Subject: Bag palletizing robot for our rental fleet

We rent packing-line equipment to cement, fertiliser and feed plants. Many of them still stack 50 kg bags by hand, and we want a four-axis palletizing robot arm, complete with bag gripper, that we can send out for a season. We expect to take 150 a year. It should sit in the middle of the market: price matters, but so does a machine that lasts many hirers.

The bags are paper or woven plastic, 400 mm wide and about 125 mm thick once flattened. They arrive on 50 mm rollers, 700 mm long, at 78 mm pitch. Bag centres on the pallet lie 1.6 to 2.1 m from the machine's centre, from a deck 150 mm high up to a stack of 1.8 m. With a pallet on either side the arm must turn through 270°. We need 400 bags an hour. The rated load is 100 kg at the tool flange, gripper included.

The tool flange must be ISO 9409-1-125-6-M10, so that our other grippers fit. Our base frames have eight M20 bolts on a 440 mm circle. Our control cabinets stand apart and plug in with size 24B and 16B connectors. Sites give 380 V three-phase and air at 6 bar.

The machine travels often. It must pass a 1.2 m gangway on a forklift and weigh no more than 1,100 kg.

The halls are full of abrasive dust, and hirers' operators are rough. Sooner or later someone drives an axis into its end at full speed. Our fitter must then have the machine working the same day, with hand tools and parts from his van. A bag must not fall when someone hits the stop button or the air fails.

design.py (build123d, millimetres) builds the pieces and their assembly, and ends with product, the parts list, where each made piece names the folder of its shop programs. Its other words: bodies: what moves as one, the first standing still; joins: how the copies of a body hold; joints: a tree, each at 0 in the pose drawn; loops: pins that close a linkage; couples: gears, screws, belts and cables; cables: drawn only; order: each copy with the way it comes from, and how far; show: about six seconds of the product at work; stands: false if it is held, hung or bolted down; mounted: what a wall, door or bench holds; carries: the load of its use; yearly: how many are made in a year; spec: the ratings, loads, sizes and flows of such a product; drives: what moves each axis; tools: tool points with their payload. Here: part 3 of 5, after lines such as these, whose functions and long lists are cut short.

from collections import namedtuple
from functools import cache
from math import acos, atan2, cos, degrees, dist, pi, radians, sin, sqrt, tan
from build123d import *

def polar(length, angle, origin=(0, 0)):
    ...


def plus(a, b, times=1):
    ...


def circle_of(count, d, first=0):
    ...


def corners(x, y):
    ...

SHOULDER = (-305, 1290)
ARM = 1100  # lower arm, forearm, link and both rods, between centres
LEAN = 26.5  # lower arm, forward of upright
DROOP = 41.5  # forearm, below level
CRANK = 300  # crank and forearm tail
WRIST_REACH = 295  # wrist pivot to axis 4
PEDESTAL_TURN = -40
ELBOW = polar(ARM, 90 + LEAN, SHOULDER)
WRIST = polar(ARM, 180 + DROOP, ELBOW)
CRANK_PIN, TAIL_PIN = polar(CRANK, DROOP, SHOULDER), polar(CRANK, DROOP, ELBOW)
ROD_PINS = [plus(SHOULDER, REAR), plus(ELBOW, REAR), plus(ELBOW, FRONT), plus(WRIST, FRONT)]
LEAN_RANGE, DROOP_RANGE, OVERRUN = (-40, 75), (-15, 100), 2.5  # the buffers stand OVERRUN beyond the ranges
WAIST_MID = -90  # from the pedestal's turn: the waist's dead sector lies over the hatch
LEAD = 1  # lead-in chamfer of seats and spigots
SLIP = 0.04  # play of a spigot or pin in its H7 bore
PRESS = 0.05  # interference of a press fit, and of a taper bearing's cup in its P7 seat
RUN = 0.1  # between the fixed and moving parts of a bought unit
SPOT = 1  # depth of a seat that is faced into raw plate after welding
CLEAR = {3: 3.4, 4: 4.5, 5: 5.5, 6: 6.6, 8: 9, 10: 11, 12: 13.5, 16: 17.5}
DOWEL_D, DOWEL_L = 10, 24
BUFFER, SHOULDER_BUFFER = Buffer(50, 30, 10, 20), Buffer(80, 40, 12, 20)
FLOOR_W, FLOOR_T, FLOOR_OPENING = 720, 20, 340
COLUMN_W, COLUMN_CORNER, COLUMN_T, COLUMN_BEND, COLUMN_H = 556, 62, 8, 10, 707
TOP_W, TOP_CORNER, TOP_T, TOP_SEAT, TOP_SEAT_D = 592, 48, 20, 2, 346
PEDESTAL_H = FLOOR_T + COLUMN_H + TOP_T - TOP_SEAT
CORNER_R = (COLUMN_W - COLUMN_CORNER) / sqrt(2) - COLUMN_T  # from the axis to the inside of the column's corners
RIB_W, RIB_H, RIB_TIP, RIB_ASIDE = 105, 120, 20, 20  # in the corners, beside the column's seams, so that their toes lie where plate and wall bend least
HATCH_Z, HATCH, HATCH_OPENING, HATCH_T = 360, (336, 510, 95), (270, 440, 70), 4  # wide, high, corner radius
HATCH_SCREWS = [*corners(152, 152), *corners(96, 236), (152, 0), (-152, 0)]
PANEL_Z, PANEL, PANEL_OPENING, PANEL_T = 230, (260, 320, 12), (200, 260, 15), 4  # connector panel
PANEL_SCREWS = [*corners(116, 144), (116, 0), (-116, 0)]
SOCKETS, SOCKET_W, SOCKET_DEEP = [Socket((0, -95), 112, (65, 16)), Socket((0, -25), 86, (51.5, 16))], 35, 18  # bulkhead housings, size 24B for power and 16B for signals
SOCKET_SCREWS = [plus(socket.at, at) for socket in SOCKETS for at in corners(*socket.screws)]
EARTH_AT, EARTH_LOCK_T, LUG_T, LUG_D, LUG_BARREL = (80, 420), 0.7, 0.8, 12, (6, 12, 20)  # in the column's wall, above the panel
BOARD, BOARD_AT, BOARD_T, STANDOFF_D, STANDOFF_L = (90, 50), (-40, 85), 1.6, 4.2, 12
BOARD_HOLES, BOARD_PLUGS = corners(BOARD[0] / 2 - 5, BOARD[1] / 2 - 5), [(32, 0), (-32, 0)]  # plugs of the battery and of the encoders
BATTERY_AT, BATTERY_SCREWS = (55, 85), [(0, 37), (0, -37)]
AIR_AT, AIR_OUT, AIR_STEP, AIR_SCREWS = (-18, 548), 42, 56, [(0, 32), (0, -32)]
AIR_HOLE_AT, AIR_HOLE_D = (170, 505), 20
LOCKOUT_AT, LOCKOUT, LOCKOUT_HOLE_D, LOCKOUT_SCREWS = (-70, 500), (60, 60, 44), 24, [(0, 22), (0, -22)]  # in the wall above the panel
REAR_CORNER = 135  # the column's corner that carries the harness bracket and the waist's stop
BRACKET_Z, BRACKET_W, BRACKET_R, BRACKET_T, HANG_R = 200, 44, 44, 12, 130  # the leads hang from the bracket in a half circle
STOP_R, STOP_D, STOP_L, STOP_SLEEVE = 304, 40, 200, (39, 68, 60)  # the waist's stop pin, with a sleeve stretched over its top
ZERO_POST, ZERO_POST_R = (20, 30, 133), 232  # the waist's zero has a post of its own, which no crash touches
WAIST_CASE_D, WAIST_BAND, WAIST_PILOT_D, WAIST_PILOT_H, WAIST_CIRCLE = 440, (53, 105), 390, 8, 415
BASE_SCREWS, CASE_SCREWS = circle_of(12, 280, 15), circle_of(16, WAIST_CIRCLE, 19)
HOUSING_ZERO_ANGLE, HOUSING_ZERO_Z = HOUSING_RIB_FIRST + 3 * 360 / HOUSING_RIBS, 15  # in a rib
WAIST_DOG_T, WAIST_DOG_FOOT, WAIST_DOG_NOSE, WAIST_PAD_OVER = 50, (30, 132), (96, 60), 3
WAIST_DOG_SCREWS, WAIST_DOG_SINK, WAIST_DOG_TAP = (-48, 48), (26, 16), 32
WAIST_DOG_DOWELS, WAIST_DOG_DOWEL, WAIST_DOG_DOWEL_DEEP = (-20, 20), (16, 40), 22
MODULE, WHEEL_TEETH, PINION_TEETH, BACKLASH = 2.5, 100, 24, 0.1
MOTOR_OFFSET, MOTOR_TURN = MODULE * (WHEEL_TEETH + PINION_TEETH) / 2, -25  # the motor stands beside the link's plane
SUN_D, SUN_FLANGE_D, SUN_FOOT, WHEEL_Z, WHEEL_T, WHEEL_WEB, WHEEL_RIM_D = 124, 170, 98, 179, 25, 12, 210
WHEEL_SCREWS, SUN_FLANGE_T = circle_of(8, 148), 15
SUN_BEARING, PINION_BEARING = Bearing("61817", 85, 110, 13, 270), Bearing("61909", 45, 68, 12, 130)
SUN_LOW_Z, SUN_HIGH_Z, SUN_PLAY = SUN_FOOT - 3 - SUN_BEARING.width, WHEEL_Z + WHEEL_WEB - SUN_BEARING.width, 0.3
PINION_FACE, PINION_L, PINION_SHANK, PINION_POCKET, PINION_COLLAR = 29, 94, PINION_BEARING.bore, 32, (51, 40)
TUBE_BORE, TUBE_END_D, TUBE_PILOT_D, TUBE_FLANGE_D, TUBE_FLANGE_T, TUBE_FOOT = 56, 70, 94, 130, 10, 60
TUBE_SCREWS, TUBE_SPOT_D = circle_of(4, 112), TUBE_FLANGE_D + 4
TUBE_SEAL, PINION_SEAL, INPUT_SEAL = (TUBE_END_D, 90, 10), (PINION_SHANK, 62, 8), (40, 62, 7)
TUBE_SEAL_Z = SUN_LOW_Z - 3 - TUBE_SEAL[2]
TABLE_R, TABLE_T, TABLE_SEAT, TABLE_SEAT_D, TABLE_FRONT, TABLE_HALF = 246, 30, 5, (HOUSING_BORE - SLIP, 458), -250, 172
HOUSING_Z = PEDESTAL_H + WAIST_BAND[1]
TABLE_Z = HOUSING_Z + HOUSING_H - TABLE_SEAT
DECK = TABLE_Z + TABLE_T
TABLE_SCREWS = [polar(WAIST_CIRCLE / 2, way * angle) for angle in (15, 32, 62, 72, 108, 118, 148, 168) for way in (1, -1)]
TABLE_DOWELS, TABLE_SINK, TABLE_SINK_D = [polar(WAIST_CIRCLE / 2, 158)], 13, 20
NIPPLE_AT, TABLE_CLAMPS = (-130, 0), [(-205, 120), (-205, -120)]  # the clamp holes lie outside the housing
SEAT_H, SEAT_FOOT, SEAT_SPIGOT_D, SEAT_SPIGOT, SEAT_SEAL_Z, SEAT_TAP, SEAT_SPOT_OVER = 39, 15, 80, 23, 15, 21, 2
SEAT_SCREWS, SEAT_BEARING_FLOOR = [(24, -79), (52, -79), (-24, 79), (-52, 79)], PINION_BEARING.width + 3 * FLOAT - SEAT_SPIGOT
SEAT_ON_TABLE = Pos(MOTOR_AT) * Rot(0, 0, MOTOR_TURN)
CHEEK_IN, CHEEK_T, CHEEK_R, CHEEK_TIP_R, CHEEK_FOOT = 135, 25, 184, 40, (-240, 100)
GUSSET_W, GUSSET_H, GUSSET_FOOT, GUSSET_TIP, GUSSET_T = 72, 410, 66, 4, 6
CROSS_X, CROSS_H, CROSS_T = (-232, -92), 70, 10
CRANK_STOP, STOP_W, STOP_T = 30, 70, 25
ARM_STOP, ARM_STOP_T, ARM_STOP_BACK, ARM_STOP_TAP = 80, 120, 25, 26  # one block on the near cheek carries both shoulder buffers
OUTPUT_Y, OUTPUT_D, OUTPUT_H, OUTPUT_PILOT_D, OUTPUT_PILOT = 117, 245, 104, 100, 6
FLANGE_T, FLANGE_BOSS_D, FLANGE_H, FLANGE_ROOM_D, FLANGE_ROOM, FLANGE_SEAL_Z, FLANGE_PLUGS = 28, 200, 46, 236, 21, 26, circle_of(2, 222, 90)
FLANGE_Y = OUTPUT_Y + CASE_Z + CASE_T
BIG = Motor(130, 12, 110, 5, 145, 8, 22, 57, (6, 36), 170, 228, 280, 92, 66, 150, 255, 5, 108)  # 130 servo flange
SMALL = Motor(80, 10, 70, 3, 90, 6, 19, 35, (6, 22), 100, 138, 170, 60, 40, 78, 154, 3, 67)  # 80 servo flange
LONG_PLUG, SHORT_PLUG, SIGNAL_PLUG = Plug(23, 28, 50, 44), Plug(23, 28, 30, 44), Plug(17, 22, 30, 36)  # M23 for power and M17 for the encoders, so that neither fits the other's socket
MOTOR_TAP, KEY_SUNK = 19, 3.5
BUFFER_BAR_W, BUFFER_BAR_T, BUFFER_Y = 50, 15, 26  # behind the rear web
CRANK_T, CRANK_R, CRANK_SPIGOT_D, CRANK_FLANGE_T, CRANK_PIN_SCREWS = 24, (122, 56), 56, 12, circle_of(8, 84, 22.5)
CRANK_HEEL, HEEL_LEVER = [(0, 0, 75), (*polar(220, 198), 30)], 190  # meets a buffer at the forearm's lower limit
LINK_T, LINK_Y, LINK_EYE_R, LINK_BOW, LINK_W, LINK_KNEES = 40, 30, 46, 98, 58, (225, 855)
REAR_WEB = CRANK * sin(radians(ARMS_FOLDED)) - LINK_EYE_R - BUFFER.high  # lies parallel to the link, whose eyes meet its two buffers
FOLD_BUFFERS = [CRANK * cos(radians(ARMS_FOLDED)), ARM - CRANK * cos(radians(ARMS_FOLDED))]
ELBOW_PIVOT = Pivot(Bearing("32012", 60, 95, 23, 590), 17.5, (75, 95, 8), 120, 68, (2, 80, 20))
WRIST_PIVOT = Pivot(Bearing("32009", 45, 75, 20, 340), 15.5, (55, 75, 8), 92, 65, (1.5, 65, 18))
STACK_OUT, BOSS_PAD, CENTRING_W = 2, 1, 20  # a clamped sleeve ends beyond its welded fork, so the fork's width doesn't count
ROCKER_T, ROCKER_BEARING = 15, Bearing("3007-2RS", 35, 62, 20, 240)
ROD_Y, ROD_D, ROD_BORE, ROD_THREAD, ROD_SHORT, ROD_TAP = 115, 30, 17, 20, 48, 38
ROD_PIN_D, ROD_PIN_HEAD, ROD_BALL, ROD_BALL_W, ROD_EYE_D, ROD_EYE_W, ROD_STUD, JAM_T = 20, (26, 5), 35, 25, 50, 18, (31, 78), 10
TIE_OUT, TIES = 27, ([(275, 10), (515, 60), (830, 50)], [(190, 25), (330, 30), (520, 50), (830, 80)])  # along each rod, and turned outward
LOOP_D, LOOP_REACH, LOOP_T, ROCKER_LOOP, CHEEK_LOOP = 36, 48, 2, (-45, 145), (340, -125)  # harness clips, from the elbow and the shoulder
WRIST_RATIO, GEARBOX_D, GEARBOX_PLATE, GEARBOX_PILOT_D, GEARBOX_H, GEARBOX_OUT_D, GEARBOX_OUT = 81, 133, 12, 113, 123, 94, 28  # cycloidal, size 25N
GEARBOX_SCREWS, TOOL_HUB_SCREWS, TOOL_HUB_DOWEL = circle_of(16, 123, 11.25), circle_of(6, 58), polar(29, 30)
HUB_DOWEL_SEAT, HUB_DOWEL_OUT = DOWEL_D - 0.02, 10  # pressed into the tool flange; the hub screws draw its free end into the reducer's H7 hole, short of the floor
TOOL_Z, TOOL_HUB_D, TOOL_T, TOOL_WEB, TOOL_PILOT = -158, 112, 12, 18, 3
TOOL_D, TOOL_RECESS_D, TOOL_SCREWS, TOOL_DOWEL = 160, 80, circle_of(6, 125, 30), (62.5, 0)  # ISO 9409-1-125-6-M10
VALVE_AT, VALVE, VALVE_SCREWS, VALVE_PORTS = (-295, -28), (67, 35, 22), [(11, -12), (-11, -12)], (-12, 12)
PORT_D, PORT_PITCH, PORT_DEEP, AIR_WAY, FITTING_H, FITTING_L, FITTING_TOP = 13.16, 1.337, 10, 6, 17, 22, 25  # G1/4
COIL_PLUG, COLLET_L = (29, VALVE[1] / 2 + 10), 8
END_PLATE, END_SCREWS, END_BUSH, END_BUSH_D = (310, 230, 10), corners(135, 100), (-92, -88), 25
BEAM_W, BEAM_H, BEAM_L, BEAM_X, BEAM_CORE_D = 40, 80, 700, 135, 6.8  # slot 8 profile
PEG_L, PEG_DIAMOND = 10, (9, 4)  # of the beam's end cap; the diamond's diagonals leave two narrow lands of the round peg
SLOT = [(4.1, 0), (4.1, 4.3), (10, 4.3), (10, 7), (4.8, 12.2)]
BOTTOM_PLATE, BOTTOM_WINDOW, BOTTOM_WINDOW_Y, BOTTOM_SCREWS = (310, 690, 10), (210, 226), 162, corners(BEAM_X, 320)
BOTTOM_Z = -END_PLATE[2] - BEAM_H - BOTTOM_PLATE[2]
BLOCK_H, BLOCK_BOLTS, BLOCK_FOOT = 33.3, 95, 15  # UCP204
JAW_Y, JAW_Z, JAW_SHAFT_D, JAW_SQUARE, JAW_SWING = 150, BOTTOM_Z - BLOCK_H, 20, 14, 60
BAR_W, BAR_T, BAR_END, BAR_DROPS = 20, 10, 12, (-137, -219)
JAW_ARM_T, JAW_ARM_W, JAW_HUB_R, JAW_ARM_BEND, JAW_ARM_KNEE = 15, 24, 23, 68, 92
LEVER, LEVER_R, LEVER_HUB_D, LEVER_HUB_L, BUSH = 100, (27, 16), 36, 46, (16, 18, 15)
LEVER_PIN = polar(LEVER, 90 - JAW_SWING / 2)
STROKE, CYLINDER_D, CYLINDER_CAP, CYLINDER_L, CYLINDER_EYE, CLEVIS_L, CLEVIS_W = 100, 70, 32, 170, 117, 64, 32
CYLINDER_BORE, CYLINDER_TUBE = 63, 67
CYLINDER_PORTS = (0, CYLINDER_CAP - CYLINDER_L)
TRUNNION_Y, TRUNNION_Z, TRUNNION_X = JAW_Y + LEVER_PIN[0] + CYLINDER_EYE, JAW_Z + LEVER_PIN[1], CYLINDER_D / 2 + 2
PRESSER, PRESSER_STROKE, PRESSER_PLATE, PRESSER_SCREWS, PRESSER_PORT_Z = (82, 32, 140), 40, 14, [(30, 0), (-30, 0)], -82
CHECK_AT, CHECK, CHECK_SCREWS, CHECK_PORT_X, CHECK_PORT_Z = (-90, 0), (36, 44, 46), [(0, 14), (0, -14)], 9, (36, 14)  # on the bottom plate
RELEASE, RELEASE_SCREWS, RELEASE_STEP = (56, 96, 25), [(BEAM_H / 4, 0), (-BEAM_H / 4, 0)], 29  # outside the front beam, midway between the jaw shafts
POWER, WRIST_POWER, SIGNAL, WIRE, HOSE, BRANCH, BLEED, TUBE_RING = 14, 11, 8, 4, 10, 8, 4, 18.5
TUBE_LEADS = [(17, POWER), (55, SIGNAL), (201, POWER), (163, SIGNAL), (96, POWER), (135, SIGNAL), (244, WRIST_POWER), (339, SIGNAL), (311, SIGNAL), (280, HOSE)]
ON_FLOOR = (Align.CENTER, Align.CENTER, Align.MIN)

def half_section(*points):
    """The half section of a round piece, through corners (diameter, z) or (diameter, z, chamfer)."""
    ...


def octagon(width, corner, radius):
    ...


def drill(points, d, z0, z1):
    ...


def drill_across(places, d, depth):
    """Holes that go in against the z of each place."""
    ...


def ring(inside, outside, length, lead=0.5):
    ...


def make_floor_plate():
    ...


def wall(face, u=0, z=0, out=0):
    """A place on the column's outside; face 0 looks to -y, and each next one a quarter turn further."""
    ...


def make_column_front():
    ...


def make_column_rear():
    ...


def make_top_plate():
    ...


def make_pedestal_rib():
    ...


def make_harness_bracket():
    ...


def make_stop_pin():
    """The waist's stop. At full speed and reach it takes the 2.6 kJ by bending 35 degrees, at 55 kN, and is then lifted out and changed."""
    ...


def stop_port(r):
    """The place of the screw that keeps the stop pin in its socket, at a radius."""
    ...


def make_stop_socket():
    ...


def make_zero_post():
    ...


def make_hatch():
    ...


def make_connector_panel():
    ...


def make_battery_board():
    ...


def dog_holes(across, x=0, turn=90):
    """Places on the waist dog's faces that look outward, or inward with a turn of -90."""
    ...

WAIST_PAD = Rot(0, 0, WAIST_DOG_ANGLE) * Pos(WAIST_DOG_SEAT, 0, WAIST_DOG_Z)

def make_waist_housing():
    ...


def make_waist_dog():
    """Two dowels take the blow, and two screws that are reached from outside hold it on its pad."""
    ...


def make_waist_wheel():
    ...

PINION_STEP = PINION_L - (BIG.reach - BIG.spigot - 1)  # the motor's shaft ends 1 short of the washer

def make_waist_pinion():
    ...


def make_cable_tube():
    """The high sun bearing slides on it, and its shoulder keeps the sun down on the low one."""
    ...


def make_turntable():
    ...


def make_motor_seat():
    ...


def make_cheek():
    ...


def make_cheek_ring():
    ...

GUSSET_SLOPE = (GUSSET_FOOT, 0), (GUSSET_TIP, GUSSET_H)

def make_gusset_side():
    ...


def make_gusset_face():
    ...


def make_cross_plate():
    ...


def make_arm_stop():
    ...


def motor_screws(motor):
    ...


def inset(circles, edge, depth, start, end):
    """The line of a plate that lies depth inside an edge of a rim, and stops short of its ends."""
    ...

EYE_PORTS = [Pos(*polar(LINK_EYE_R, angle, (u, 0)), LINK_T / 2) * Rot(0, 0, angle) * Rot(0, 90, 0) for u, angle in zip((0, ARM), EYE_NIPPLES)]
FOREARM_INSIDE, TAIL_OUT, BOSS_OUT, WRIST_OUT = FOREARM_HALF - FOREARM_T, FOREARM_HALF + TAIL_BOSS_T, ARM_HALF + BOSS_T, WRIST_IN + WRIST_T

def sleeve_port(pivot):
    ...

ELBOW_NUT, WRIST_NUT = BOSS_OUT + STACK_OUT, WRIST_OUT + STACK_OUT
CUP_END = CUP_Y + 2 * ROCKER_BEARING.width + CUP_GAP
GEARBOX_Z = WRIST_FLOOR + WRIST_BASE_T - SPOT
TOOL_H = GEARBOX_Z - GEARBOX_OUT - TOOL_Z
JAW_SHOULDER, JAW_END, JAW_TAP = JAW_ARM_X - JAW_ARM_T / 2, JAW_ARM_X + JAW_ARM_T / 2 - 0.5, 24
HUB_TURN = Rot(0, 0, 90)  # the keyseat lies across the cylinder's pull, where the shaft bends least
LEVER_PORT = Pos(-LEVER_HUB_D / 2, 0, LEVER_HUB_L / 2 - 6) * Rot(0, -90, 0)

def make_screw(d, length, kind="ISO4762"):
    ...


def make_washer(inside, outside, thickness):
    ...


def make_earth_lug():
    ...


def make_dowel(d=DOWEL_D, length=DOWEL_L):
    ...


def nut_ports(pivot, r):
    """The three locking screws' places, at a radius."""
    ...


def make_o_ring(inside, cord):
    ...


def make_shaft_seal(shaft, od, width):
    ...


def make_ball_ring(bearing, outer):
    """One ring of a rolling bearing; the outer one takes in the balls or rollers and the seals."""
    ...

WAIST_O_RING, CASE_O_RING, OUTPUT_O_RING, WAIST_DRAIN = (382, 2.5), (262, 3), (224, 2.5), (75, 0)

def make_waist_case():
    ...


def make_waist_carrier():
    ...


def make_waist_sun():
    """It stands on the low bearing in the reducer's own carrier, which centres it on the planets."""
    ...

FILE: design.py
def motor_can(motor):
    """The motor's section, with its corners cut back for the screws."""
    return octagon(motor.square - 4, motor.square * 0.29, motor.square / 12)


def socket_places(motor):
    """The power socket on the stator and the signal socket on the encoder, both toward -y."""
    return [Pos(0, -r - 3, z) * Rot(90, 0, 0) for r, z in ((motor.square / 2 - 2, motor.power), (motor.cap / 2, motor.signal))]


def motor_socket(place, plug):
    with Locations(place):
        Box(plug.d - 2, plug.d - 2, 8, align=(Align.CENTER, Align.CENTER, Align.MAX))
        Cylinder(plug.thread / 2, 10, align=ON_FLOOR)


@cache
def make_motor_stator(motor):
    with BuildPart() as stator:
        with BuildSketch():
            RectangleRounded(motor.square, motor.square, motor.square / 14)
        extrude(amount=motor.plate)
        extrude(motor_can(motor), motor.stator)
        revolve(half_section((0, -motor.spigot), (motor.pilot - SLIP, -motor.spigot, 0.5), (motor.pilot - SLIP, 0), (0, 0)), Axis.Z)
        motor_socket(socket_places(motor)[0], SHORT_PLUG)
        drill([(0, 0)], motor.shaft + 6 + RUN, -motor.spigot, motor.stator)
        drill([(0, 0)], motor.rotor + 1.5, 2 * motor.plate - RUN / 2, motor.stator - motor.plate + RUN / 2)
        drill(motor_screws(motor), CLEAR[motor.screw], 0, motor.plate)
    return stator.part


@cache
def make_motor_brake(motor):
    with BuildPart() as brake:
        extrude(motor_can(motor), motor.brake - motor.stator)
        drill([(0, 0)], motor.shaft + 7, 0, motor.brake - motor.stator)
        drill([(0, 0)], motor.square * 0.7 + 2, 9.7, 16.3)  # room of the friction disc
        with Locations(*[(x, y, motor.brake - motor.stator) for x, y in circle_of(4, motor.ties, 45)]):
            add(make_screw(motor.tie, 8))  # heads of the tie screws
    return brake.part


@cache
def make_motor_encoder(motor):
    with BuildPart() as encoder:
        revolve(half_section((11, motor.brake), (motor.cap, motor.brake), (motor.cap, motor.length, 4), (0, motor.length), (0, motor.brake + 16), (11, motor.brake + 16)), Axis.Z)
        motor_socket(socket_places(motor)[1], SIGNAL_PLUG)
    return encoder.part


def key_place(motor):
    return Pos(motor.shaft / 2 - KEY_SUNK, 0, 3 + motor.key[1] / 2 - motor.reach) * Rot(0, 90, 0)


@cache
def make_motor_rotor(motor):
    journal, disc, tail, neck = motor.shaft + 6, motor.square * 0.7, motor.stator, -motor.spigot - 2
    with BuildPart() as rotor:
        revolve(half_section((0, -motor.reach), (motor.shaft, -motor.reach, LEAD), (motor.shaft, neck), (journal, neck), (journal, 2 * motor.plate), (motor.rotor, 2 * motor.plate),
                             (motor.rotor, tail - motor.plate), (journal, tail - motor.plate), (journal, tail + 10), (disc, tail + 10), (disc, tail + 16), (journal, tail + 16),
                             (journal, motor.brake - 2), (10, motor.brake - 2), (10, motor.brake + 14), (0, motor.brake + 14)), Axis.Z)
        with BuildSketch(Plane(key_place(motor))):
            SlotOverall(*motor.key[::-1])
        extrude(amount=motor.key[0], mode=Mode.SUBTRACT)
        drill([(0, 0)], motor.screw, -motor.reach, 20 - motor.reach)
    return rotor.part


@cache
def make_key(motor):
    with BuildPart() as key:
        with BuildSketch():
            SlotOverall(*motor.key[::-1])
        extrude(amount=motor.key[0])
    return key.part


def make_motor_plug(size):
    inside, d, high, long = size
    with BuildPart() as plug:
        revolve(half_section((inside, 0), (d, 0, LEAD), (d, 14, LEAD), (d - 3, 14), (d - 3, high + d / 2 - 1, 4), (0, high + d / 2 - 1), (0, 10.5), (inside, 10.5)), Axis.Z)
        with Locations(Pos(0, 0, high) * Rot(0, 90, 0)):
            Cylinder(d / 2 - 3, long, align=ON_FLOOR)
    return plug.part


def make_cable_bush(hole, length):
    with BuildPart() as bush:
        revolve(half_section((hole - 7, -length, LEAD), (hole, -length, LEAD), (hole, 0), (hole + 9, 0), (hole + 9, 4, LEAD), (hole - 7, 4, LEAD)), Axis.Z)
    return bush.part


def make_tube_grommet():
    with BuildPart() as grommet:
        revolve(half_section((0, -20), (TUBE_BORE + 1, -20, 1.5), (TUBE_BORE + 1, 0), (0, 0)), Axis.Z)
        for angle, d in TUBE_LEADS:
            drill([polar(TUBE_RING, angle)], d, -20, 0)
    return grommet.part


def make_harness_clip():
    """The harness runs along x, and the tab lies on z = 0 toward +y."""
    with BuildPart() as clip:
        with BuildSketch(Plane.YZ):
            Rectangle(LOOP_REACH + 8, LOOP_T, align=(Align.MIN, Align.MIN))
            with Locations((0, LOOP_D / 2 + LOOP_T)):
                Circle(LOOP_D / 2 + LOOP_T)
                Circle(LOOP_D / 2, mode=Mode.SUBTRACT)
        extrude(amount=7.5, both=True)
        drill([(0, LOOP_REACH)], CLEAR[6], 0, LOOP_T)
    return clip.part


@cache
def make_buffer(size):
    with BuildPart() as buffer:
        revolve(half_section((0, -size.reach), (size.stud, -size.reach, 0.6), (size.stud, 0), (size.d, 0), (size.d, size.high, 2), (0, size.high)), Axis.Z)
    return buffer.part


def make_grease_nipple():
    with BuildPart() as nipple:
        with BuildSketch():
            RegularPolygon(3.5, 6, major_radius=False)
        extrude(amount=3)
        revolve(half_section((0, -5.5), (6, -5.5, 0.5), (6, 3), (4.8, 5), (6.5, 7.5), (4, 10), (0, 10)), Axis.Z)
    return nipple.part


def make_screw_plug():
    with BuildPart() as plug:
        revolve(half_section((0, -7), (10, -7, 0.6), (10, 0), (14, 0), (14, 3, 0.5), (0, 3)), Axis.Z)
        with BuildSketch(Plane.XY.offset(3)):
            RegularPolygon(2.5, 6, major_radius=False)
        extrude(amount=-5, mode=Mode.SUBTRACT)
    return plug.part


def make_cable_tie():
    with BuildPart() as tie:
        with BuildSketch():
            with Locations((TIE_OUT / 2, 0)):
                SlotCenterToCenter(TIE_OUT, ROD_D + 3)
                SlotCenterToCenter(TIE_OUT, ROD_D, mode=Mode.SUBTRACT)
            with Locations((-ROD_D / 2 - 5, 0)):
                Rectangle(8, 10)
        extrude(amount=3.8, both=True)
    return tie.part


def make_base_socket(size):
    with BuildPart() as socket:
        Box(2 * size.screws[0] + 10, SOCKET_W + 8, 4, align=ON_FLOOR)
        Box(size.cut + 8, SOCKET_W + 8, 29, align=ON_FLOOR)
        with Locations((0, 0, -SOCKET_DEEP)):
            Box(size.cut - 8, SOCKET_W - 3, SOCKET_DEEP, align=ON_FLOOR)
        with Locations((0, 0, 12)):
            Box(size.cut - 2, SOCKET_W, 17, align=ON_FLOOR, mode=Mode.SUBTRACT)
        drill(corners(*size.screws), CLEAR[4], 0, 4)
    return socket.part


def make_battery():
    with BuildPart() as battery:
        Box(32, 86, 4, align=ON_FLOOR)
        Box(32, 60, 30, align=ON_FLOOR)
        fillet(battery.edges().filter_by(Axis.Y).group_by(Axis.Z)[-1], 10)
        drill(BATTERY_SCREWS, CLEAR[4], 0, 4)
    return battery.part


GAUGE_PORT, GAUGE_THREAD, GAUGE_PITCH = Pos(-AIR_STEP / 2, -AIR_OUT - 24, 0) * Rot(90, 0, 0), 9.73, 0.907  # G1/8
AIR_PORTS = [Pos(way * (AIR_STEP - 3), -AIR_OUT, 0) * Rot(0, way * 90, 0) for way in (-1, 1)]


def make_air_unit():
    """Filter-regulator and lubricator on their wall bracket; z is up, and the wall lies at y = 0."""
    with BuildPart() as unit:
        with Locations((0, -1.5, 0)):
            Box(14, 3, 80)
        with Locations((0, -(AIR_OUT + 15) / 2, 0)):
            Box(8, AIR_OUT + 15, 30)
        for x, top, bottom in ((-AIR_STEP / 2, 45, -105), (AIR_STEP / 2, 40, -95)):
            with Locations((x, -AIR_OUT, 0)):
                Box(AIR_STEP - 6, 48, 46)
                Cylinder(16, top, align=ON_FLOOR)
                with Locations((0, 0, bottom)):
                    Cylinder(21, -bottom, align=ON_FLOOR)
                    Cylinder(5, 24)  # drain
        drill_across([Pos(u, -3, v) * Rot(90, 0, 0) for u, v in AIR_SCREWS], CLEAR[6], 3)
        drill_across([GAUGE_PORT], GAUGE_THREAD, 9)
        drill_across(AIR_PORTS, PORT_D, PORT_DEEP)
        drill_across(AIR_PORTS, AIR_WAY + 2, AIR_STEP)
    return unit.part


def make_air_knob():
    with BuildPart() as knob:
        revolve(half_section((0, 0), (32, 0), (32, -10), (38, -10), (37, 48, 2), (0, 48)), Axis.Z)
    return knob.part

def make_air_gauge():
    with BuildPart() as gauge:
        revolve(half_section((0, -7), (GAUGE_THREAD, -7, 0.6), (GAUGE_THREAD, 0), (14, 0), (14, 6), (42, 6, 2), (42, 28), (37, 28), (37, 26), (0, 26)), Axis.Z)
    return gauge.part


@cache
def make_fitting(outlets, hose=BRANCH):
    with BuildPart() as fitting:
        revolve(half_section((0, -8), (PORT_D, -8, 0.6), (PORT_D, 0), (17, 0), (17, 6, LEAD), (hose + 6.5, 6), (hose + 6.5, FITTING_TOP, 2), (0, FITTING_TOP)), Axis.Z)
        mouths = [Pos(0, 0, FITTING_H) * Rot(0, turn, 0) * Pos(0, 0, FITTING_L) for turn in (90, -90)[:outlets]]
        for mouth in mouths:
            with Locations(mouth):
                Cylinder(hose / 2 + 2.75, FITTING_L, align=(Align.CENTER, Align.CENTER, Align.MAX))
        drill([(0, 0)], AIR_WAY + 1, -8, FITTING_H + 4 if outlets else FITTING_TOP)
        for mouth in mouths:
            drill_across([mouth], AIR_WAY, FITTING_L)
        drill_across(mouths or [Pos(0, 0, FITTING_TOP)], hose, 12)
    return fitting.part


def make_throttle_elbow():
    with BuildPart() as elbow:
        add(make_fitting(1))
        revolve(half_section((0, FITTING_TOP), (5, FITTING_TOP), (5, FITTING_TOP + 3), (10, FITTING_TOP + 3), (10, FITTING_TOP + 8, LEAD), (0, FITTING_TOP + 8)), Axis.Z)
    return elbow.part


def collets(places, hose):
    """Push-in ports that end at their places."""
    with Locations(*places):
        Cylinder(hose / 2 + 3, COLLET_L, align=(Align.CENTER, Align.CENTER, Align.MAX))
    drill_across(places, hose, COLLET_L + 4)


LOCKOUT_PORTS = [Pos(way * (LOCKOUT[0] / 2 + COLLET_L), 0, -LOCKOUT[2] / 2) * Rot(0, way * 90, 0) for way in (-1, 1)]


def make_lockout_valve():
    """The body hangs inside the wall at z = 0; the knob outside has an eye for a padlock."""
    with BuildPart() as valve:
        Box(*LOCKOUT, align=(Align.CENTER, Align.CENTER, Align.MAX))
        revolve(half_section((0, 0), (LOCKOUT_HOLE_D - 1, 0), (LOCKOUT_HOLE_D - 1, 42, 2), (0, 42)), Axis.Z)
        drill_across([Pos(LOCKOUT_HOLE_D / 2, 0, 30) * Rot(0, 90, 0)], 8, LOCKOUT_HOLE_D)
        collets(LOCKOUT_PORTS, HOSE)
        drill(LOCKOUT_SCREWS, 6, -14, 0)
    return valve.part


CHECK_PORTS = [[Pos(side * CHECK_PORT_X, way * (CHECK[1] / 2 + COLLET_L), z) * Rot(-way * 90, 0, 0) for way, z in zip((-1, -1, 1, 1), CHECK_PORT_Z + CHECK_PORT_Z[::-1])] for side in (1, -1)]


def make_check_valve():
    """Each line has its inlet, an outlet to each jaw's cylinder, and a small one to the release valve."""
    with BuildPart() as valve:
        Box(*CHECK, align=ON_FLOOR)
        for *ports, bleed in CHECK_PORTS:
            collets(ports, BRANCH)
            collets([bleed], BLEED)
        drill(CHECK_SCREWS, 4, 0, 10)
    return valve.part


RELEASE_PORTS = [Pos(x, RELEASE[1] / 2 + COLLET_L, RELEASE[2] / 2) * Rot(-90, 0, 0) for x in (-8, 8)]
RELEASE_GAUGE = Pos(0, RELEASE_STEP, RELEASE[2])


def make_release_valve():
    """Its button, sunk in a guard, lets the held air out of both lines through a throttle; its gauge shows the higher of the two."""
    with BuildPart() as valve:
        Box(*RELEASE, align=ON_FLOOR)
        with Locations((0, -RELEASE_STEP, RELEASE[2])):
            Cylinder(15, 12, align=ON_FLOOR)
            Cylinder(12.5, 12, align=ON_FLOOR, mode=Mode.SUBTRACT)
            Cylinder(11, 10, align=ON_FLOOR)
        collets(RELEASE_PORTS, BLEED)
        drill(RELEASE_SCREWS, CLEAR[8], 0, RELEASE[2])
        drill_across([RELEASE_GAUGE], GAUGE_THREAD, 9)
    return valve.part


VALVE_PLACES = [Pos(x, VALVE[1] / 2, VALVE[2] / 2) * Rot(-90, 0, 0) for x in VALVE_PORTS] + [Pos(0, -VALVE[1] / 2, VALVE[2] / 2) * Rot(90, 0, 0)]
EXHAUSTS = [Pos(x, 0) * VALVE_PLACES[2] for x in (-20, 20)]


def make_valve():
    with BuildPart() as valve:
        Box(*VALVE, align=ON_FLOOR)
        drill(VALVE_SCREWS, CLEAR[4], 0, VALVE[2])
        drill_across(VALVE_PLACES, PORT_D, PORT_DEEP)
        drill_across(EXHAUSTS, GAUGE_THREAD, 8)
    return valve.part


def make_silencer():
    with BuildPart() as silencer:
        with BuildSketch():
            RegularPolygon(6, 6, major_radius=False)
        extrude(amount=4)
        revolve(half_section((0, -6), (GAUGE_THREAD, -6, 0.6), (GAUGE_THREAD, 4), (11, 4), (11, 9, 2), (0, 9)), Axis.Z)
    return silencer.part


def make_valve_coil():
    with BuildPart() as coil:
        Box(43, VALVE[1] - 2, VALVE[2] - 1, align=(Align.MIN, Align.CENTER, Align.CENTER))
        with Locations(COIL_PLUG):
            Box(27, 24, VALVE[2] - 3)
        chamfer(coil.edges().filter_by(Axis.Y), 1)
    return coil.part


def make_slot_nut():
    lip = SLOT[1][1]
    with BuildPart() as nut:
        with BuildSketch(Plane.XZ):
            Polygon((3.9, -0.8), (-3.9, -0.8), (-3.9, -lip), (-7.5, -lip), (-7.5, -8), (-5, -10.5), (5, -10.5), (7.5, -8), (7.5, -lip), (3.9, -lip), align=None)
        extrude(amount=11, both=True)
        drill([(0, 0)], 8, -11, 0)
    return nut.part


def make_beam_cap():
    """The round peg locates it. The diamond peg grips only across the line between the cores; it is 7.1 over its lands as sold, and is drawn as it sits"""
    peg, (wide, thick) = BEAM_CORE_D + PRESS, PEG_DIAMOND
    with BuildPart() as cap:
        with Locations((0, BEAM_H / 4, -PEG_L), (0, -BEAM_H / 4, -PEG_L)):
            Cylinder(peg / 2, PEG_L, align=ON_FLOOR)
        chamfer(cap.edges().group_by(Axis.Z)[0], 0.5)
        with BuildSketch():
            with Locations((0, -BEAM_H / 4)):
                Circle(peg)
                Polygon((wide / 2, 0), (0, thick / 2), (-wide / 2, 0), (0, -thick / 2), mode=Mode.SUBTRACT)
        extrude(amount=-PEG_L, mode=Mode.SUBTRACT)
        with BuildSketch():
            RectangleRounded(BEAM_W, BEAM_H, 3)
        extrude(amount=4)
    return cap.part


def make_pillow_block():
    """The shaft runs along z, and the foot lies at y = BLOCK_H."""
    with BuildPart() as block:
        Cylinder(31.5, 26)
        with Locations((0, BLOCK_H - BLOCK_FOOT / 2, 0)):
            Box(127, BLOCK_FOOT, 38)
        with BuildSketch():
            Polygon((-30, 0), (30, 0), (38, BLOCK_H), (-38, BLOCK_H), align=None)
        extrude(amount=10, both=True)
        revolve(half_section((0, -20), (44, -20), (44, -8), (28.2 + RUN, -8), (28.2 + RUN, -3), (26 + RUN, 0), (28.2 + RUN, 3), (28.2 + RUN, 8), (44, 8), (44, 20), (0, 20)), Axis.Z, mode=Mode.SUBTRACT)
        drill_across([Pos(way * BLOCK_BOLTS / 2, BLOCK_H - BLOCK_FOOT, 0) * Rot(90, 0, 0) for way in (1, -1)], 13, BLOCK_FOOT)
    return block.part


GRUB_L = 5
GRUB_PLACES = [Rot(0, 0, turn) * Pos(JAW_SHAFT_D / 2 + GRUB_L, 0, 13.5) * Rot(0, 90, 0) for turn in (-30, -150)]


def make_grub_screw():
    with BuildPart() as screw:
        revolve(half_section((0, -GRUB_L), (6, -GRUB_L, 1), (6, 0, 0.5), (0, 0)), Axis.Z)
        with BuildSketch():
            RegularPolygon(1.5, 6, major_radius=False)
        extrude(amount=-2, mode=Mode.SUBTRACT)
    return screw.part


def make_pillow_ring():
    with BuildPart() as inner:
        revolve(half_section((JAW_SHAFT_D, -12.7, 0.6), (28.2, -12.7), (28.2, -3), (26, 0), (28.2, 3), (28.2, 18.3), (JAW_SHAFT_D, 18.3, 0.6)), Axis.Z)
        drill_across(GRUB_PLACES, 6, GRUB_L + 1)
    return inner.part


CYLINDER_PLACES = [Pos(0, CYLINDER_D / 2 - 1, z) * Rot(-90, 0, 0) for z in CYLINDER_PORTS]
PISTON_Z, PISTON_T, ROD_SHOULDER = -124, 14, CYLINDER_EYE - CLEVIS_L


def make_cylinder_barrel():
    """The rod points to +z, the ports to +y, and the trunnions lie on x."""
    front, back, d = CYLINDER_CAP / 2, CYLINDER_CAP / 2 - CYLINDER_L, CYLINDER_D
    with BuildPart() as barrel:
        revolve(half_section((0, back - 3), (30, back - 3), (30, back), (d, back, 3), (d, back + CYLINDER_CAP, LEAD), (CYLINDER_TUBE, back + CYLINDER_CAP), (CYLINDER_TUBE, -front), (d, -front, LEAD),
                             (d, front, 2), (36, front), (36, front + 14, LEAD), (0, front + 14)), Axis.Z)
        with Locations(Rot(0, 90, 0)):
            Cylinder(12, 2 * TRUNNION_X - 0.4)
            Cylinder((BUSH[0] - SLIP) / 2, 2 * (TRUNNION_X + BUSH[2]))
        drill([(0, 0)], 20 + RUN, -front, front + 14)
        drill([(0, 0)], CYLINDER_BORE + RUN, PISTON_Z, PISTON_Z + PISTON_T + STROKE)
        with Locations(*CYLINDER_PLACES):
            Cylinder(10, 3, align=ON_FLOOR, mode=Mode.SUBTRACT)
        drill_across(CYLINDER_PLACES, PORT_D, PORT_DEEP - 1)
        drill_across(CYLINDER_PLACES, AIR_WAY, PORT_DEEP + 4)
        for port, end in zip(CYLINDER_PORTS, (PISTON_Z + PISTON_T + STROKE, PISTON_Z)):
            drill([(0, 23)], AIR_WAY, port, end)
    return barrel.part


def make_cylinder_rod():
    with BuildPart() as rod:
        revolve(half_section((0, PISTON_Z), (CYLINDER_BORE, PISTON_Z), (CYLINDER_BORE, PISTON_Z + PISTON_T), (20, PISTON_Z + PISTON_T), (20, ROD_SHOULDER), (16, ROD_SHOULDER),
                             (16, ROD_SHOULDER + 28, LEAD), (0, ROD_SHOULDER + 28)), Axis.Z)
    return rod.part


def make_clevis():
    with BuildPart() as clevis:
        Cylinder(13, 24, align=ON_FLOOR)
        with Locations((0, 0, 24)):
            Box(CLEVIS_W, CLEVIS_W, CLEVIS_L - 24 + 19, align=ON_FLOOR)
        chamfer(clevis.edges().filter_by(Axis.X).group_by(Axis.Z)[-1], 8)
        with Locations((0, 0, 32)):
            Box(BUSH[2] + 1, CLEVIS_W, CLEVIS_L, align=ON_FLOOR, mode=Mode.SUBTRACT)
        drill([(0, 0)], 16, 0, 32)
        drill_across([Pos(CLEVIS_W / 2, 0, CLEVIS_L) * Rot(0, 90, 0)], BUSH[0], CLEVIS_W)
    return clevis.part


CLIP_D, CLIP_T = 12, 1.3


def make_clevis_pin():
    d, half, groove = BUSH[0] - SLIP, CLEVIS_W / 2, CLEVIS_W / 2 + CLIP_T + 0.05
    with BuildPart() as pin:
        revolve(half_section((0, -half - 4), (22, -half - 4, LEAD), (22, -half), (d, -half), (d, half), (CLIP_D, half), (CLIP_D, groove), (d, groove), (d, half + 5, LEAD), (0, half + 5)), Axis.Z)
    return pin.part


def make_clip():
    with BuildPart() as clip:
        with BuildSketch():
            Circle(11.7)
            Circle(CLIP_D / 2, mode=Mode.SUBTRACT)
            Rectangle(12, 10.4, align=(Align.MIN, Align.CENTER), mode=Mode.SUBTRACT)
        extrude(amount=CLIP_T)
    return clip.part


REED_OUT = CYLINDER_TUBE / 2 + 4


def make_reed_switch():
    with BuildPart() as switch:
        with BuildSketch():
            Circle(CYLINDER_TUBE / 2 + 0.6)
            with Locations((0, REED_OUT)):
                Rectangle(9, 9)
            with Locations((0, -CYLINDER_D / 2)):
                Rectangle(CYLINDER_D, CYLINDER_D - 28, mode=Mode.SUBTRACT)
            Circle(CYLINDER_TUBE / 2, mode=Mode.SUBTRACT)
        extrude(amount=5, both=True)
    return switch.part


PRESSER_RODS = [(17, 0), (-17, 0)]
PRESSER_PLACES = [Pos(x, -PRESSER[1] / 2, PRESSER_PORT_Z) * Rot(90, 0, 0) for x, _ in PRESSER_RODS]


def make_presser_body():
    with BuildPart() as body:
        with BuildSketch():
            RectangleRounded(*PRESSER[:2], 4)
        extrude(amount=-PRESSER[2])
        drill(PRESSER_RODS, 25 + RUN, -20, -20 - PISTON_T - PRESSER_STROKE)
        drill(PRESSER_RODS, 12 + RUN, -20, -PRESSER[2])
        drill(PRESSER_SCREWS, 8, -16, 0)
        drill_across(PRESSER_PLACES, PORT_D, PORT_DEEP - 1)
    return body.part


def make_presser_rods():
    face = -PRESSER[2] - PRESSER_PLATE
    with BuildPart() as rods:
        with Locations((0, 0, face)):
            Box(PRESSER[0] - 2, PRESSER[1] - 4, PRESSER_PLATE - 2, align=ON_FLOOR)
            with Locations(*PRESSER_RODS):
                Cylinder(6, -face - 20, align=ON_FLOOR)
                with Locations((0, 0, -face - 20 - PISTON_T)):
                    Cylinder(12.5, PISTON_T, align=ON_FLOOR)
        drill(PRESSER_SCREWS, 6, face, face + PRESSER_PLATE)
    return rods.part


# Places


def near(point, out=0, angle=0):
    """A frame at a point of the arm's plane, out toward -y, with z pointing that way and x at an angle above +x."""
    return Location(Plane((point[0], -out, point[1]), x_dir=(cos(radians(angle)), 0, sin(radians(angle))), z_dir=(0, -1, 0)))


def far(point, out=0, angle=0):
    return near(point, -out, angle) * FLIP


def on(frame, points, z=0):
    return [frame * Pos(x, y, z) for x, y in points]


def under(frame, points, z=0):
    return [place * FLIP for place in on(frame, points, z)]


def seal_places(point, pivot):
    """The near seal's lip looks outward, so that grease from the nipple pushes air and old grease out under it"""
    return [near(point, pivot.half - pivot.seal[2]), far(point, pivot.half) * FLIP]


def along(line, step=0):
    """The place of a strip that stands on a line of a link's plane, with its thickness to the left."""
    (x0, y0), (x1, y1) = line
    return Pos(x0, y0) * Rot(0, 0, degrees(atan2(y1 - y0, x1 - x0))) * Pos(step, 0, 0) * Rot(-90, 0, 0)


def up(z):
    return Pos(0, 0, z)


def in_loop(turn, twist=0):
    """A section of the hanging harness, so many degrees before it rises on the waist's axis; z runs toward the turret."""
    return BRACKET * Pos(-HANG_R, 0, -4) * Rot(0, -turn, 0) * Pos(-HANG_R, 0) * Rot(0, 0, WAIST_MID - REAR_CORNER - twist)


FLIP, SIDES, HALF_TURNS = Rot(180, 0, 0), (near, far), (Rot(0, 0, 0), Rot(0, 0, 180))
PEDESTAL = Rot(0, 0, PEDESTAL_TURN)
COLUMN, CARRIER, WAIST, TABLE = PEDESTAL * up(FLOOR_T), PEDESTAL * up(PEDESTAL_H), up(PEDESTAL_H), up(TABLE_Z)
HATCH_ON, PANEL_ON = COLUMN * wall(0, 0, HATCH_Z), COLUMN * wall(2, 0, PANEL_Z)
BOARD_ON, BATTERY_ON = PANEL_ON * Pos(*BOARD_AT, PANEL_T - STANDOFF_L) * FLIP, PANEL_ON * Pos(BATTERY_AT) * FLIP
EARTH_ON = COLUMN * wall(2, *EARTH_AT, -COLUMN_T) * FLIP
AIR_ON = COLUMN * wall(1, *AIR_AT) * Rot(-90, 0, 0)
AIR_INLET, AIR_OUTLET = (AIR_ON * port for port in AIR_PORTS)
LOCKOUT_ON, BRACKET = COLUMN * wall(2, *LOCKOUT_AT, -COLUMN_T), COLUMN * Rot(0, 0, REAR_CORNER) * Pos(2 * HANG_R, 0, BRACKET_Z)
GROMMETS = [up(DECK + TUBE_FLANGE_T - 5), in_loop(180)]
STOP_PIN = COLUMN * Rot(0, 0, REAR_CORNER) * Pos(STOP_R, 0, COLUMN_H + TOP_T)
WAIST_DOG = up(HOUSING_Z) * WAIST_PAD
SUN = WAIST * Rot(0, 0, MOTOR_TURN + 180 / WHEEL_TEETH)
SEAT = up(DECK - SPOT) * SEAT_ON_TABLE
PINION = SEAT * up(SEAT_H - BIG.spigot - 2 - PINION_L)
GUSSETS = [turn * Location(Plane((0, -CHEEK_IN - CHEEK_T, DECK), x_dir=(0, -1, 0), z_dir=(-1, 0, 0))) for turn in HALF_TURNS]
DRIVES = [near(SHOULDER), far(SHOULDER, 0, 180)]
LOWER_ARM, CRANK_ON = near(SHOULDER, 0, 90 + LEAN), far(SHOULDER, 0, DROOP)
OUTPUTS = [LOWER_ARM * up(OUTPUT_Y), CRANK_ON * up(OUTPUT_Y)]
MOTORS = [SEAT * up(SEAT_H)] + [drive * up(FLANGE_Y + FLANGE_H) for drive in DRIVES]
CRANK_FLANK = inset([(0, 0, CRANK_R[0]), (CRANK, 0, CRANK_R[1])], 1, 0, 0, 0)
HEEL_FLANK = inset(CRANK_HEEL, 0, 0, 0, 0)
ARM_STOP_ON = near(SHOULDER, CHEEK_IN - ARM_STOP_T)
CRANK_STOPS = [far(SHOULDER, 0, angle) * along(flank, step) * Pos(0, -CHEEK_IN, -BUFFER.high - STOP_T) * Rot(0, 0, 90)
               for angle, flank, step in ((DROOP_RANGE[0] - OVERRUN, CRANK_FLANK, 30), (DROOP_RANGE[1] + OVERRUN, HEEL_FLANK, HEEL_LEVER))]
REAR_WEB_ON = LOWER_ARM * along([(u, -REAR_WEB) for u in (0, ARM)])
BUFFERS = [stop * Pos(CRANK_STOP, 0, STOP_T) for stop in CRANK_STOPS] + under(REAR_WEB_ON, [(u, BUFFER_Y) for u in FOLD_BUFFERS])
LINK = near(CRANK_PIN, -LINK_Y, 90 + LEAN)
EYES = on(LINK, [(0, 0), (ARM, 0)])
FOREARM = near(ELBOW, 0, 180 + DROOP)
SLEEVES = [FOREARM * Rot(0, 0, 90), FOREARM * Pos(ARM, 0)]
NIPPLES = [Pos(*NIPPLE_AT, DECK), *[LINK * up(-LINK_T / 2) * port for port in EYE_PORTS], *[place * sleeve_port(pivot) for place, pivot in zip(SLEEVES, (ELBOW_PIVOT, WRIST_PIVOT))]]
NUTS = [far(ELBOW, ELBOW_NUT), far(WRIST, WRIST_NUT)]
NUT_SCREWS = [nut * port for nut, pivot in zip(NUTS, (ELBOW_PIVOT, WRIST_PIVOT)) for port in nut_ports(pivot, pivot.bearing.bore / 2 + GRUB_L)]
RODS = [near(ROD_PINS[0], ROD_Y, 90 + LEAN), near(ROD_PINS[2], ROD_Y, 180 + DROOP)]
ROD_ENDS = [rod * end for rod in RODS for end in (Pos(0, 0), Pos(ARM, 0) * Rot(0, 0, 180))]
JAM_ON = Pos(ROD_SHORT - JAM_T, 0) * Rot(0, 90, 0) * Rot(0, 0, 30)
PIN_FACES = [near(pin, CHEEK_IN + plate) for pin, plate in zip(ROD_PINS, (CHEEK_T, ROCKER_T, ROCKER_T, ROCKER_T))]
END_WASHERS = [far(TAIL_PIN, TAIL_OUT + STACK_OUT), near(ELBOW, CUP_END)]
AXIS_4 = Pos(WRIST[0] - WRIST_REACH, 0, WRIST[1])
GEARBOX, TOOL = AXIS_4 * up(GEARBOX_Z), AXIS_4 * up(TOOL_Z)
WRIST_MOTOR = GEARBOX * up(GEARBOX_H)
WRIST_STATOR = WRIST_MOTOR * HALF_TURNS[1]  # its sockets face the far side, away from the fork
PLUGS = [motor * socket * Rot(0, 0, turn) for motor, size, turns in zip(MOTORS + [WRIST_STATOR], (BIG, BIG, BIG, SMALL), ((-50, 225), (-30, -45), (210, 225), (180, 215)))
         for socket, turn in zip(socket_places(size), turns)]
PLUG_SIZES = [size for power in (SHORT_PLUG, LONG_PLUG, LONG_PLUG, SHORT_PLUG) for size in (power, SIGNAL_PLUG)]
VALVE_ON = near(plus(WRIST, VALVE_AT), WRIST_OUT)
JAWS = [TOOL * turn * Location(Plane((0, -JAW_Y, JAW_Z), x_dir=(0, -1, 0), z_dir=(-1, 0, 0))) for turn in HALF_TURNS]
PILLOW_BLOCKS = [jaw * Rot(0, turn, 0) * up(BEAM_X) for jaw in JAWS for turn in (0, 180)]
TRUNNIONS = [jaw * Pos(TRUNNION_Y - JAW_Y, LEVER_PIN[1]) for jaw in JAWS]
TRUNNION_BLOCKS = [trunnion * up(z) for trunnion in TRUNNIONS for z in (TRUNNION_X, -TRUNNION_X - BUSH[2])]
CYLINDERS = [trunnion * Rot(0, -90, 0) for trunnion in TRUNNIONS]
CLEVIS_PINS = [jaw * Pos(LEVER_PIN) for jaw in JAWS]
JAW_ENDS = [jaw * turn * up(JAW_SHOULDER + JAW_ARM_T) for jaw in JAWS for turn in (Rot(0, 0, 0), FLIP)]
BEAMS = [TOOL * Pos(x, 0, -END_PLATE[2] - BEAM_H / 2) * Rot(90, 0, 0) for x in (-BEAM_X, BEAM_X)]
PRESSER_ON, CHECK_ON = TOOL * up(BOTTOM_Z), TOOL * Pos(*CHECK_AT, BOTTOM_Z + BOTTOM_PLATE[2])
RELEASE_ON = TOOL * Pos(-BEAM_X - BEAM_W / 2, 0, -END_PLATE[2] - BEAM_H / 2) * Rot(0, -90, 0)
*VALVE_ELBOWS, SUPPLY_ELBOW = (VALVE_ON * port * Rot(0, 0, turn) for port, turn in zip(VALVE_PLACES, (225, 240, 160)))
CYLINDER_TEES, CYLINDER_ELBOWS = ([cylinder * port * Rot(0, 0, 210) for port in CYLINDER_PLACES] for cylinder in CYLINDERS)
THROTTLES = [PRESSER_ON * port * Rot(0, 0, 90) for port in PRESSER_PLACES]
LEVER_SCREWS = [jaw * HUB_TURN * LEVER_PORT * up(GRUB_L - (LEVER_HUB_D - JAW_SHAFT_D) / 2) for jaw in JAWS]
REED_SWITCHES = [cylinder * up(PISTON_Z + PISTON_T / 2 + z) for cylinder in CYLINDERS for z in (STROKE - 4, 1)]  # over the piston: jaw open, jaw shut
HARNESS_CLIPS = [near(plus(SHOULDER, CHEEK_LOOP), CHEEK_IN, -90) * FLIP, near(plus(ELBOW, ROCKER_LOOP), CHEEK_IN) * FLIP]


def on_rod(k, u, turn):
    return RODS[k] * Pos(u, 0) * Rot(-turn, 0, 0)


def finger_screws(at, out):
    return [jaw * Pos(out, drop, z) * Rot(0, 90, 0) for jaw in JAWS for z in at for drop in BAR_DROPS]


if __name__ == "__main__":
    made = cache(lambda make, *sizes: make(*sizes))
    assembly = Compound(children=[
        PEDESTAL * make_floor_plate(),  # Floor plate-1
        COLUMN * make_column_front(),  # Column front-1
        COLUMN * HALF_TURNS[1] * make_column_rear(),  # Column rear-1
        COLUMN * up(COLUMN_H) * make_top_plate(),  # Top plate-1
        *[COLUMN * wall(face + 0.5, -RIB_ASIDE, COLUMN_H, CORNER_R - COLUMN_W / 2) * Rot(0, 90, 0) * up(-COLUMN_T / 2) * made(make_pedestal_rib) for face in range(4)],  # Pedestal rib
        BRACKET * make_harness_bracket(),  # Harness bracket-1
        STOP_PIN * make_stop_socket(),  # Stop socket-1
        STOP_PIN * make_stop_pin(),  # Stop pin-1
        STOP_PIN * up(STOP_L - STOP_SLEEVE[2] - 2) * ring(*STOP_SLEEVE),  # Stop sleeve-1
        STOP_PIN * stop_port(STOP_D / 2 + GRUB_L) * made(make_grub_screw),  # Stop screw-1
        COLUMN * Rot(0, 0, HOUSING_ZERO_ANGLE + WAIST_MID) * Pos(ZERO_POST_R + ZERO_POST[0] / 2, 0, COLUMN_H + TOP_T) * make_zero_post(),  # Zero post-1
        HATCH_ON * make_hatch(),  # Hatch-1
        *[place * make_screw(8, 12, "ISO7380") for place in on(HATCH_ON, HATCH_SCREWS, HATCH_T) + on(PANEL_ON, PANEL_SCREWS, PANEL_T)],  # Cover screw
        PANEL_ON * make_connector_panel(),  # Connector panel-1
        PANEL_ON * Pos(*SOCKETS[0].at, PANEL_T) * make_base_socket(SOCKETS[0]),  # Base socket-1
        PANEL_ON * Pos(*SOCKETS[1].at, PANEL_T) * make_base_socket(SOCKETS[1]),  # Signal socket-1
        *[place * make_screw(4, 8) for place in on(PANEL_ON, SOCKET_SCREWS, PANEL_T + 4)],  # Socket screw
        *[place * make_washer(3, STANDOFF_D, STANDOFF_L) for place in under(PANEL_ON * Pos(BOARD_AT), BOARD_HOLES, PANEL_T)],  # Standoff
        BOARD_ON * make_battery_board(),  # Battery board-1
        *[place * make_screw(3, 8) for place in on(BOARD_ON, BOARD_HOLES, BOARD_T)],  # Board screw
        BATTERY_ON * make_battery(),  # Encoder battery-1
        *[place * make_screw(4, 8) for place in on(BATTERY_ON, BATTERY_SCREWS, 4)],  # Battery screw
        EARTH_ON * make_washer(6.4, 11, EARTH_LOCK_T),  # Earth lock washer-1
        EARTH_ON * up(EARTH_LOCK_T) * make_earth_lug(),  # Earth lug-1
        EARTH_ON * up(EARTH_LOCK_T + LUG_T) * make_washer(6.4, 12, 1.6),  # Earth washer-1
        EARTH_ON * up(EARTH_LOCK_T + LUG_T + 1.6) * make_screw(6, 10),  # Earth screw-1
        AIR_ON * make_air_unit(),  # Air unit-1
        AIR_ON * Pos(-AIR_STEP / 2, -AIR_OUT, 45) * make_air_knob(),  # Air unit knob-1
        *[place * made(make_air_gauge) for place in (AIR_ON * GAUGE_PORT, RELEASE_ON * RELEASE_GAUGE)],  # Air gauge
        *[port * make_fitting(0, HOSE) for port in (AIR_INLET, AIR_OUTLET)],  # Straight fitting
        LOCKOUT_ON * make_lockout_valve(),  # Lock-out valve-1
        *[place * make_screw(6, 20, "ISO7380") for place in on(LOCKOUT_ON, LOCKOUT_SCREWS, COLUMN_T)],  # Lock-out screw
        *[place * make_screw(6, 10, "ISO7380") for place in on(COLUMN * wall(1, *AIR_AT), AIR_SCREWS, 3)],  # Air unit screw
        COLUMN * wall(1, *AIR_HOLE_AT) * make_cable_bush(AIR_HOLE_D, COLUMN_T),  # Hose bush-1
        CARRIER * make_waist_carrier(),  # Waist reducer carrier-1
        WAIST * make_waist_case(),  # Waist reducer case-1
        SUN * make_waist_sun(),  # Waist reducer sun-1
        *[place * make_screw(16, 45) for place in under(CARRIER, BASE_SCREWS, TOP_SEAT - TOP_T)],  # Base screw
        CARRIER * up(TUBE_SEAL_Z) * make_shaft_seal(*TUBE_SEAL),  # Tube seal-1

        WAIST * up(WAIST_BAND[1] + WAIST_PILOT_H - 0.8) * make_o_ring(*WAIST_O_RING),  # Waist O-ring-1
        up(HOUSING_Z) * make_waist_housing(),  # Waist housing-1
        *[place * make_screw(12, 75) for place in under(WAIST, CASE_SCREWS, WAIST_BAND[0])],  # Case screw
        WAIST_DOG * make_waist_dog(),  # Waist dog-1
        *[WAIST_DOG * place * made(make_dowel, *WAIST_DOG_DOWEL) for place in dog_holes(WAIST_DOG_DOWELS, -WAIST_DOG_DOWEL[1] / 2)],  # Dog dowel
        *[WAIST_DOG * place * make_screw(16, 40) for place in dog_holes(WAIST_DOG_SCREWS, WAIST_DOG_FOOT[0] - WAIST_DOG_SINK[1])],  # Dog screw
        WAIST * up(SUN_LOW_Z) * make_ball_ring(SUN_BEARING, True),  # Low sun bearing outer-1
        WAIST * up(SUN_LOW_Z) * make_ball_ring(SUN_BEARING, False),  # Low sun bearing inner-1
        WAIST * up(SUN_HIGH_Z) * make_ball_ring(SUN_BEARING, True),  # High sun bearing outer-1
        WAIST * up(SUN_HIGH_Z) * make_ball_ring(SUN_BEARING, False),  # High sun bearing inner-1
        SUN * up(WHEEL_Z) * make_waist_wheel(),  # Waist wheel-1
        *[place * make_screw(8, 25) for place in on(SUN, WHEEL_SCREWS, WHEEL_Z + WHEEL_WEB)],  # Wheel screw
        *[place * made(make_dowel) for place in on(TABLE, TABLE_DOWELS, TABLE_SEAT - DOWEL_L / 2) + on(TOOL, [TOOL_HUB_DOWEL], TOOL_H + HUB_DOWEL_OUT - DOWEL_L) + on(TOOL, [TOOL_DOWEL], -DOWEL_L / 2)],  # Dowel
        TABLE * make_turntable(),  # Turntable-1
        *[place * make_screw(12, 35) for place in on(TABLE, TABLE_SCREWS, TABLE_T - TABLE_SINK)],  # Table screw
        *[place * made(make_grease_nipple) for place in NIPPLES],  # Grease nipple
        WAIST * make_cable_tube(),  # Cable tube-1
        *[place * make_screw(8, 25) for place in on(up(DECK - SPOT), TUBE_SCREWS, TUBE_FLANGE_T)],  # Tube screw
        *[place * made(make_tube_grommet) for place in GROMMETS],  # Tube grommet
        SEAT * make_motor_seat(),  # Motor seat-1
        *[place * make_screw(10, 30) for place in on(SEAT, SEAT_SCREWS, SEAT_FOOT)],  # Seat screw
        SEAT * up(SEAT_SEAL_Z + PINION_SEAL[2]) * FLIP * make_shaft_seal(*PINION_SEAL),  # Pinion seal-1
        PINION * make_waist_pinion(),  # Waist pinion-1
        PINION * up(PINION_COLLAR[1]) * make_ball_ring(PINION_BEARING, True),  # Pinion bearing outer-1
        PINION * up(PINION_COLLAR[1]) * make_ball_ring(PINION_BEARING, False),  # Pinion bearing inner-1
        PINION * up(PINION_STEP - 4) * make_washer(8.4, 30, 4),  # Pinion washer-1
        PINION * up(PINION_STEP - 4) * FLIP * make_screw(8, 20),  # Pinion screw-1
        *[near(SHOULDER, out) * made(make_cheek) for out in (CHEEK_IN, -CHEEK_IN - CHEEK_T)],  # Cheek
        *[drive * up(CHEEK_IN + CHEEK_T) * made(make_cheek_ring) for drive in DRIVES],  # Cheek ring
        *[gusset * up(z) * made(make_gusset_side) for gusset in GUSSETS for z in (-GUSSET_W / 2, GUSSET_W / 2 - GUSSET_T)],  # Gusset side
        *[gusset * along(GUSSET_SLOPE[::-1]) * made(make_gusset_face) for gusset in GUSSETS],  # Gusset face
        *[Location(Plane((x, 0, DECK), x_dir=(0, 1, 0), z_dir=(1, 0, 0))) * made(make_cross_plate) for x in CROSS_X],  # Cross plate
        ARM_STOP_ON * make_arm_stop(),  # Arm stop-1
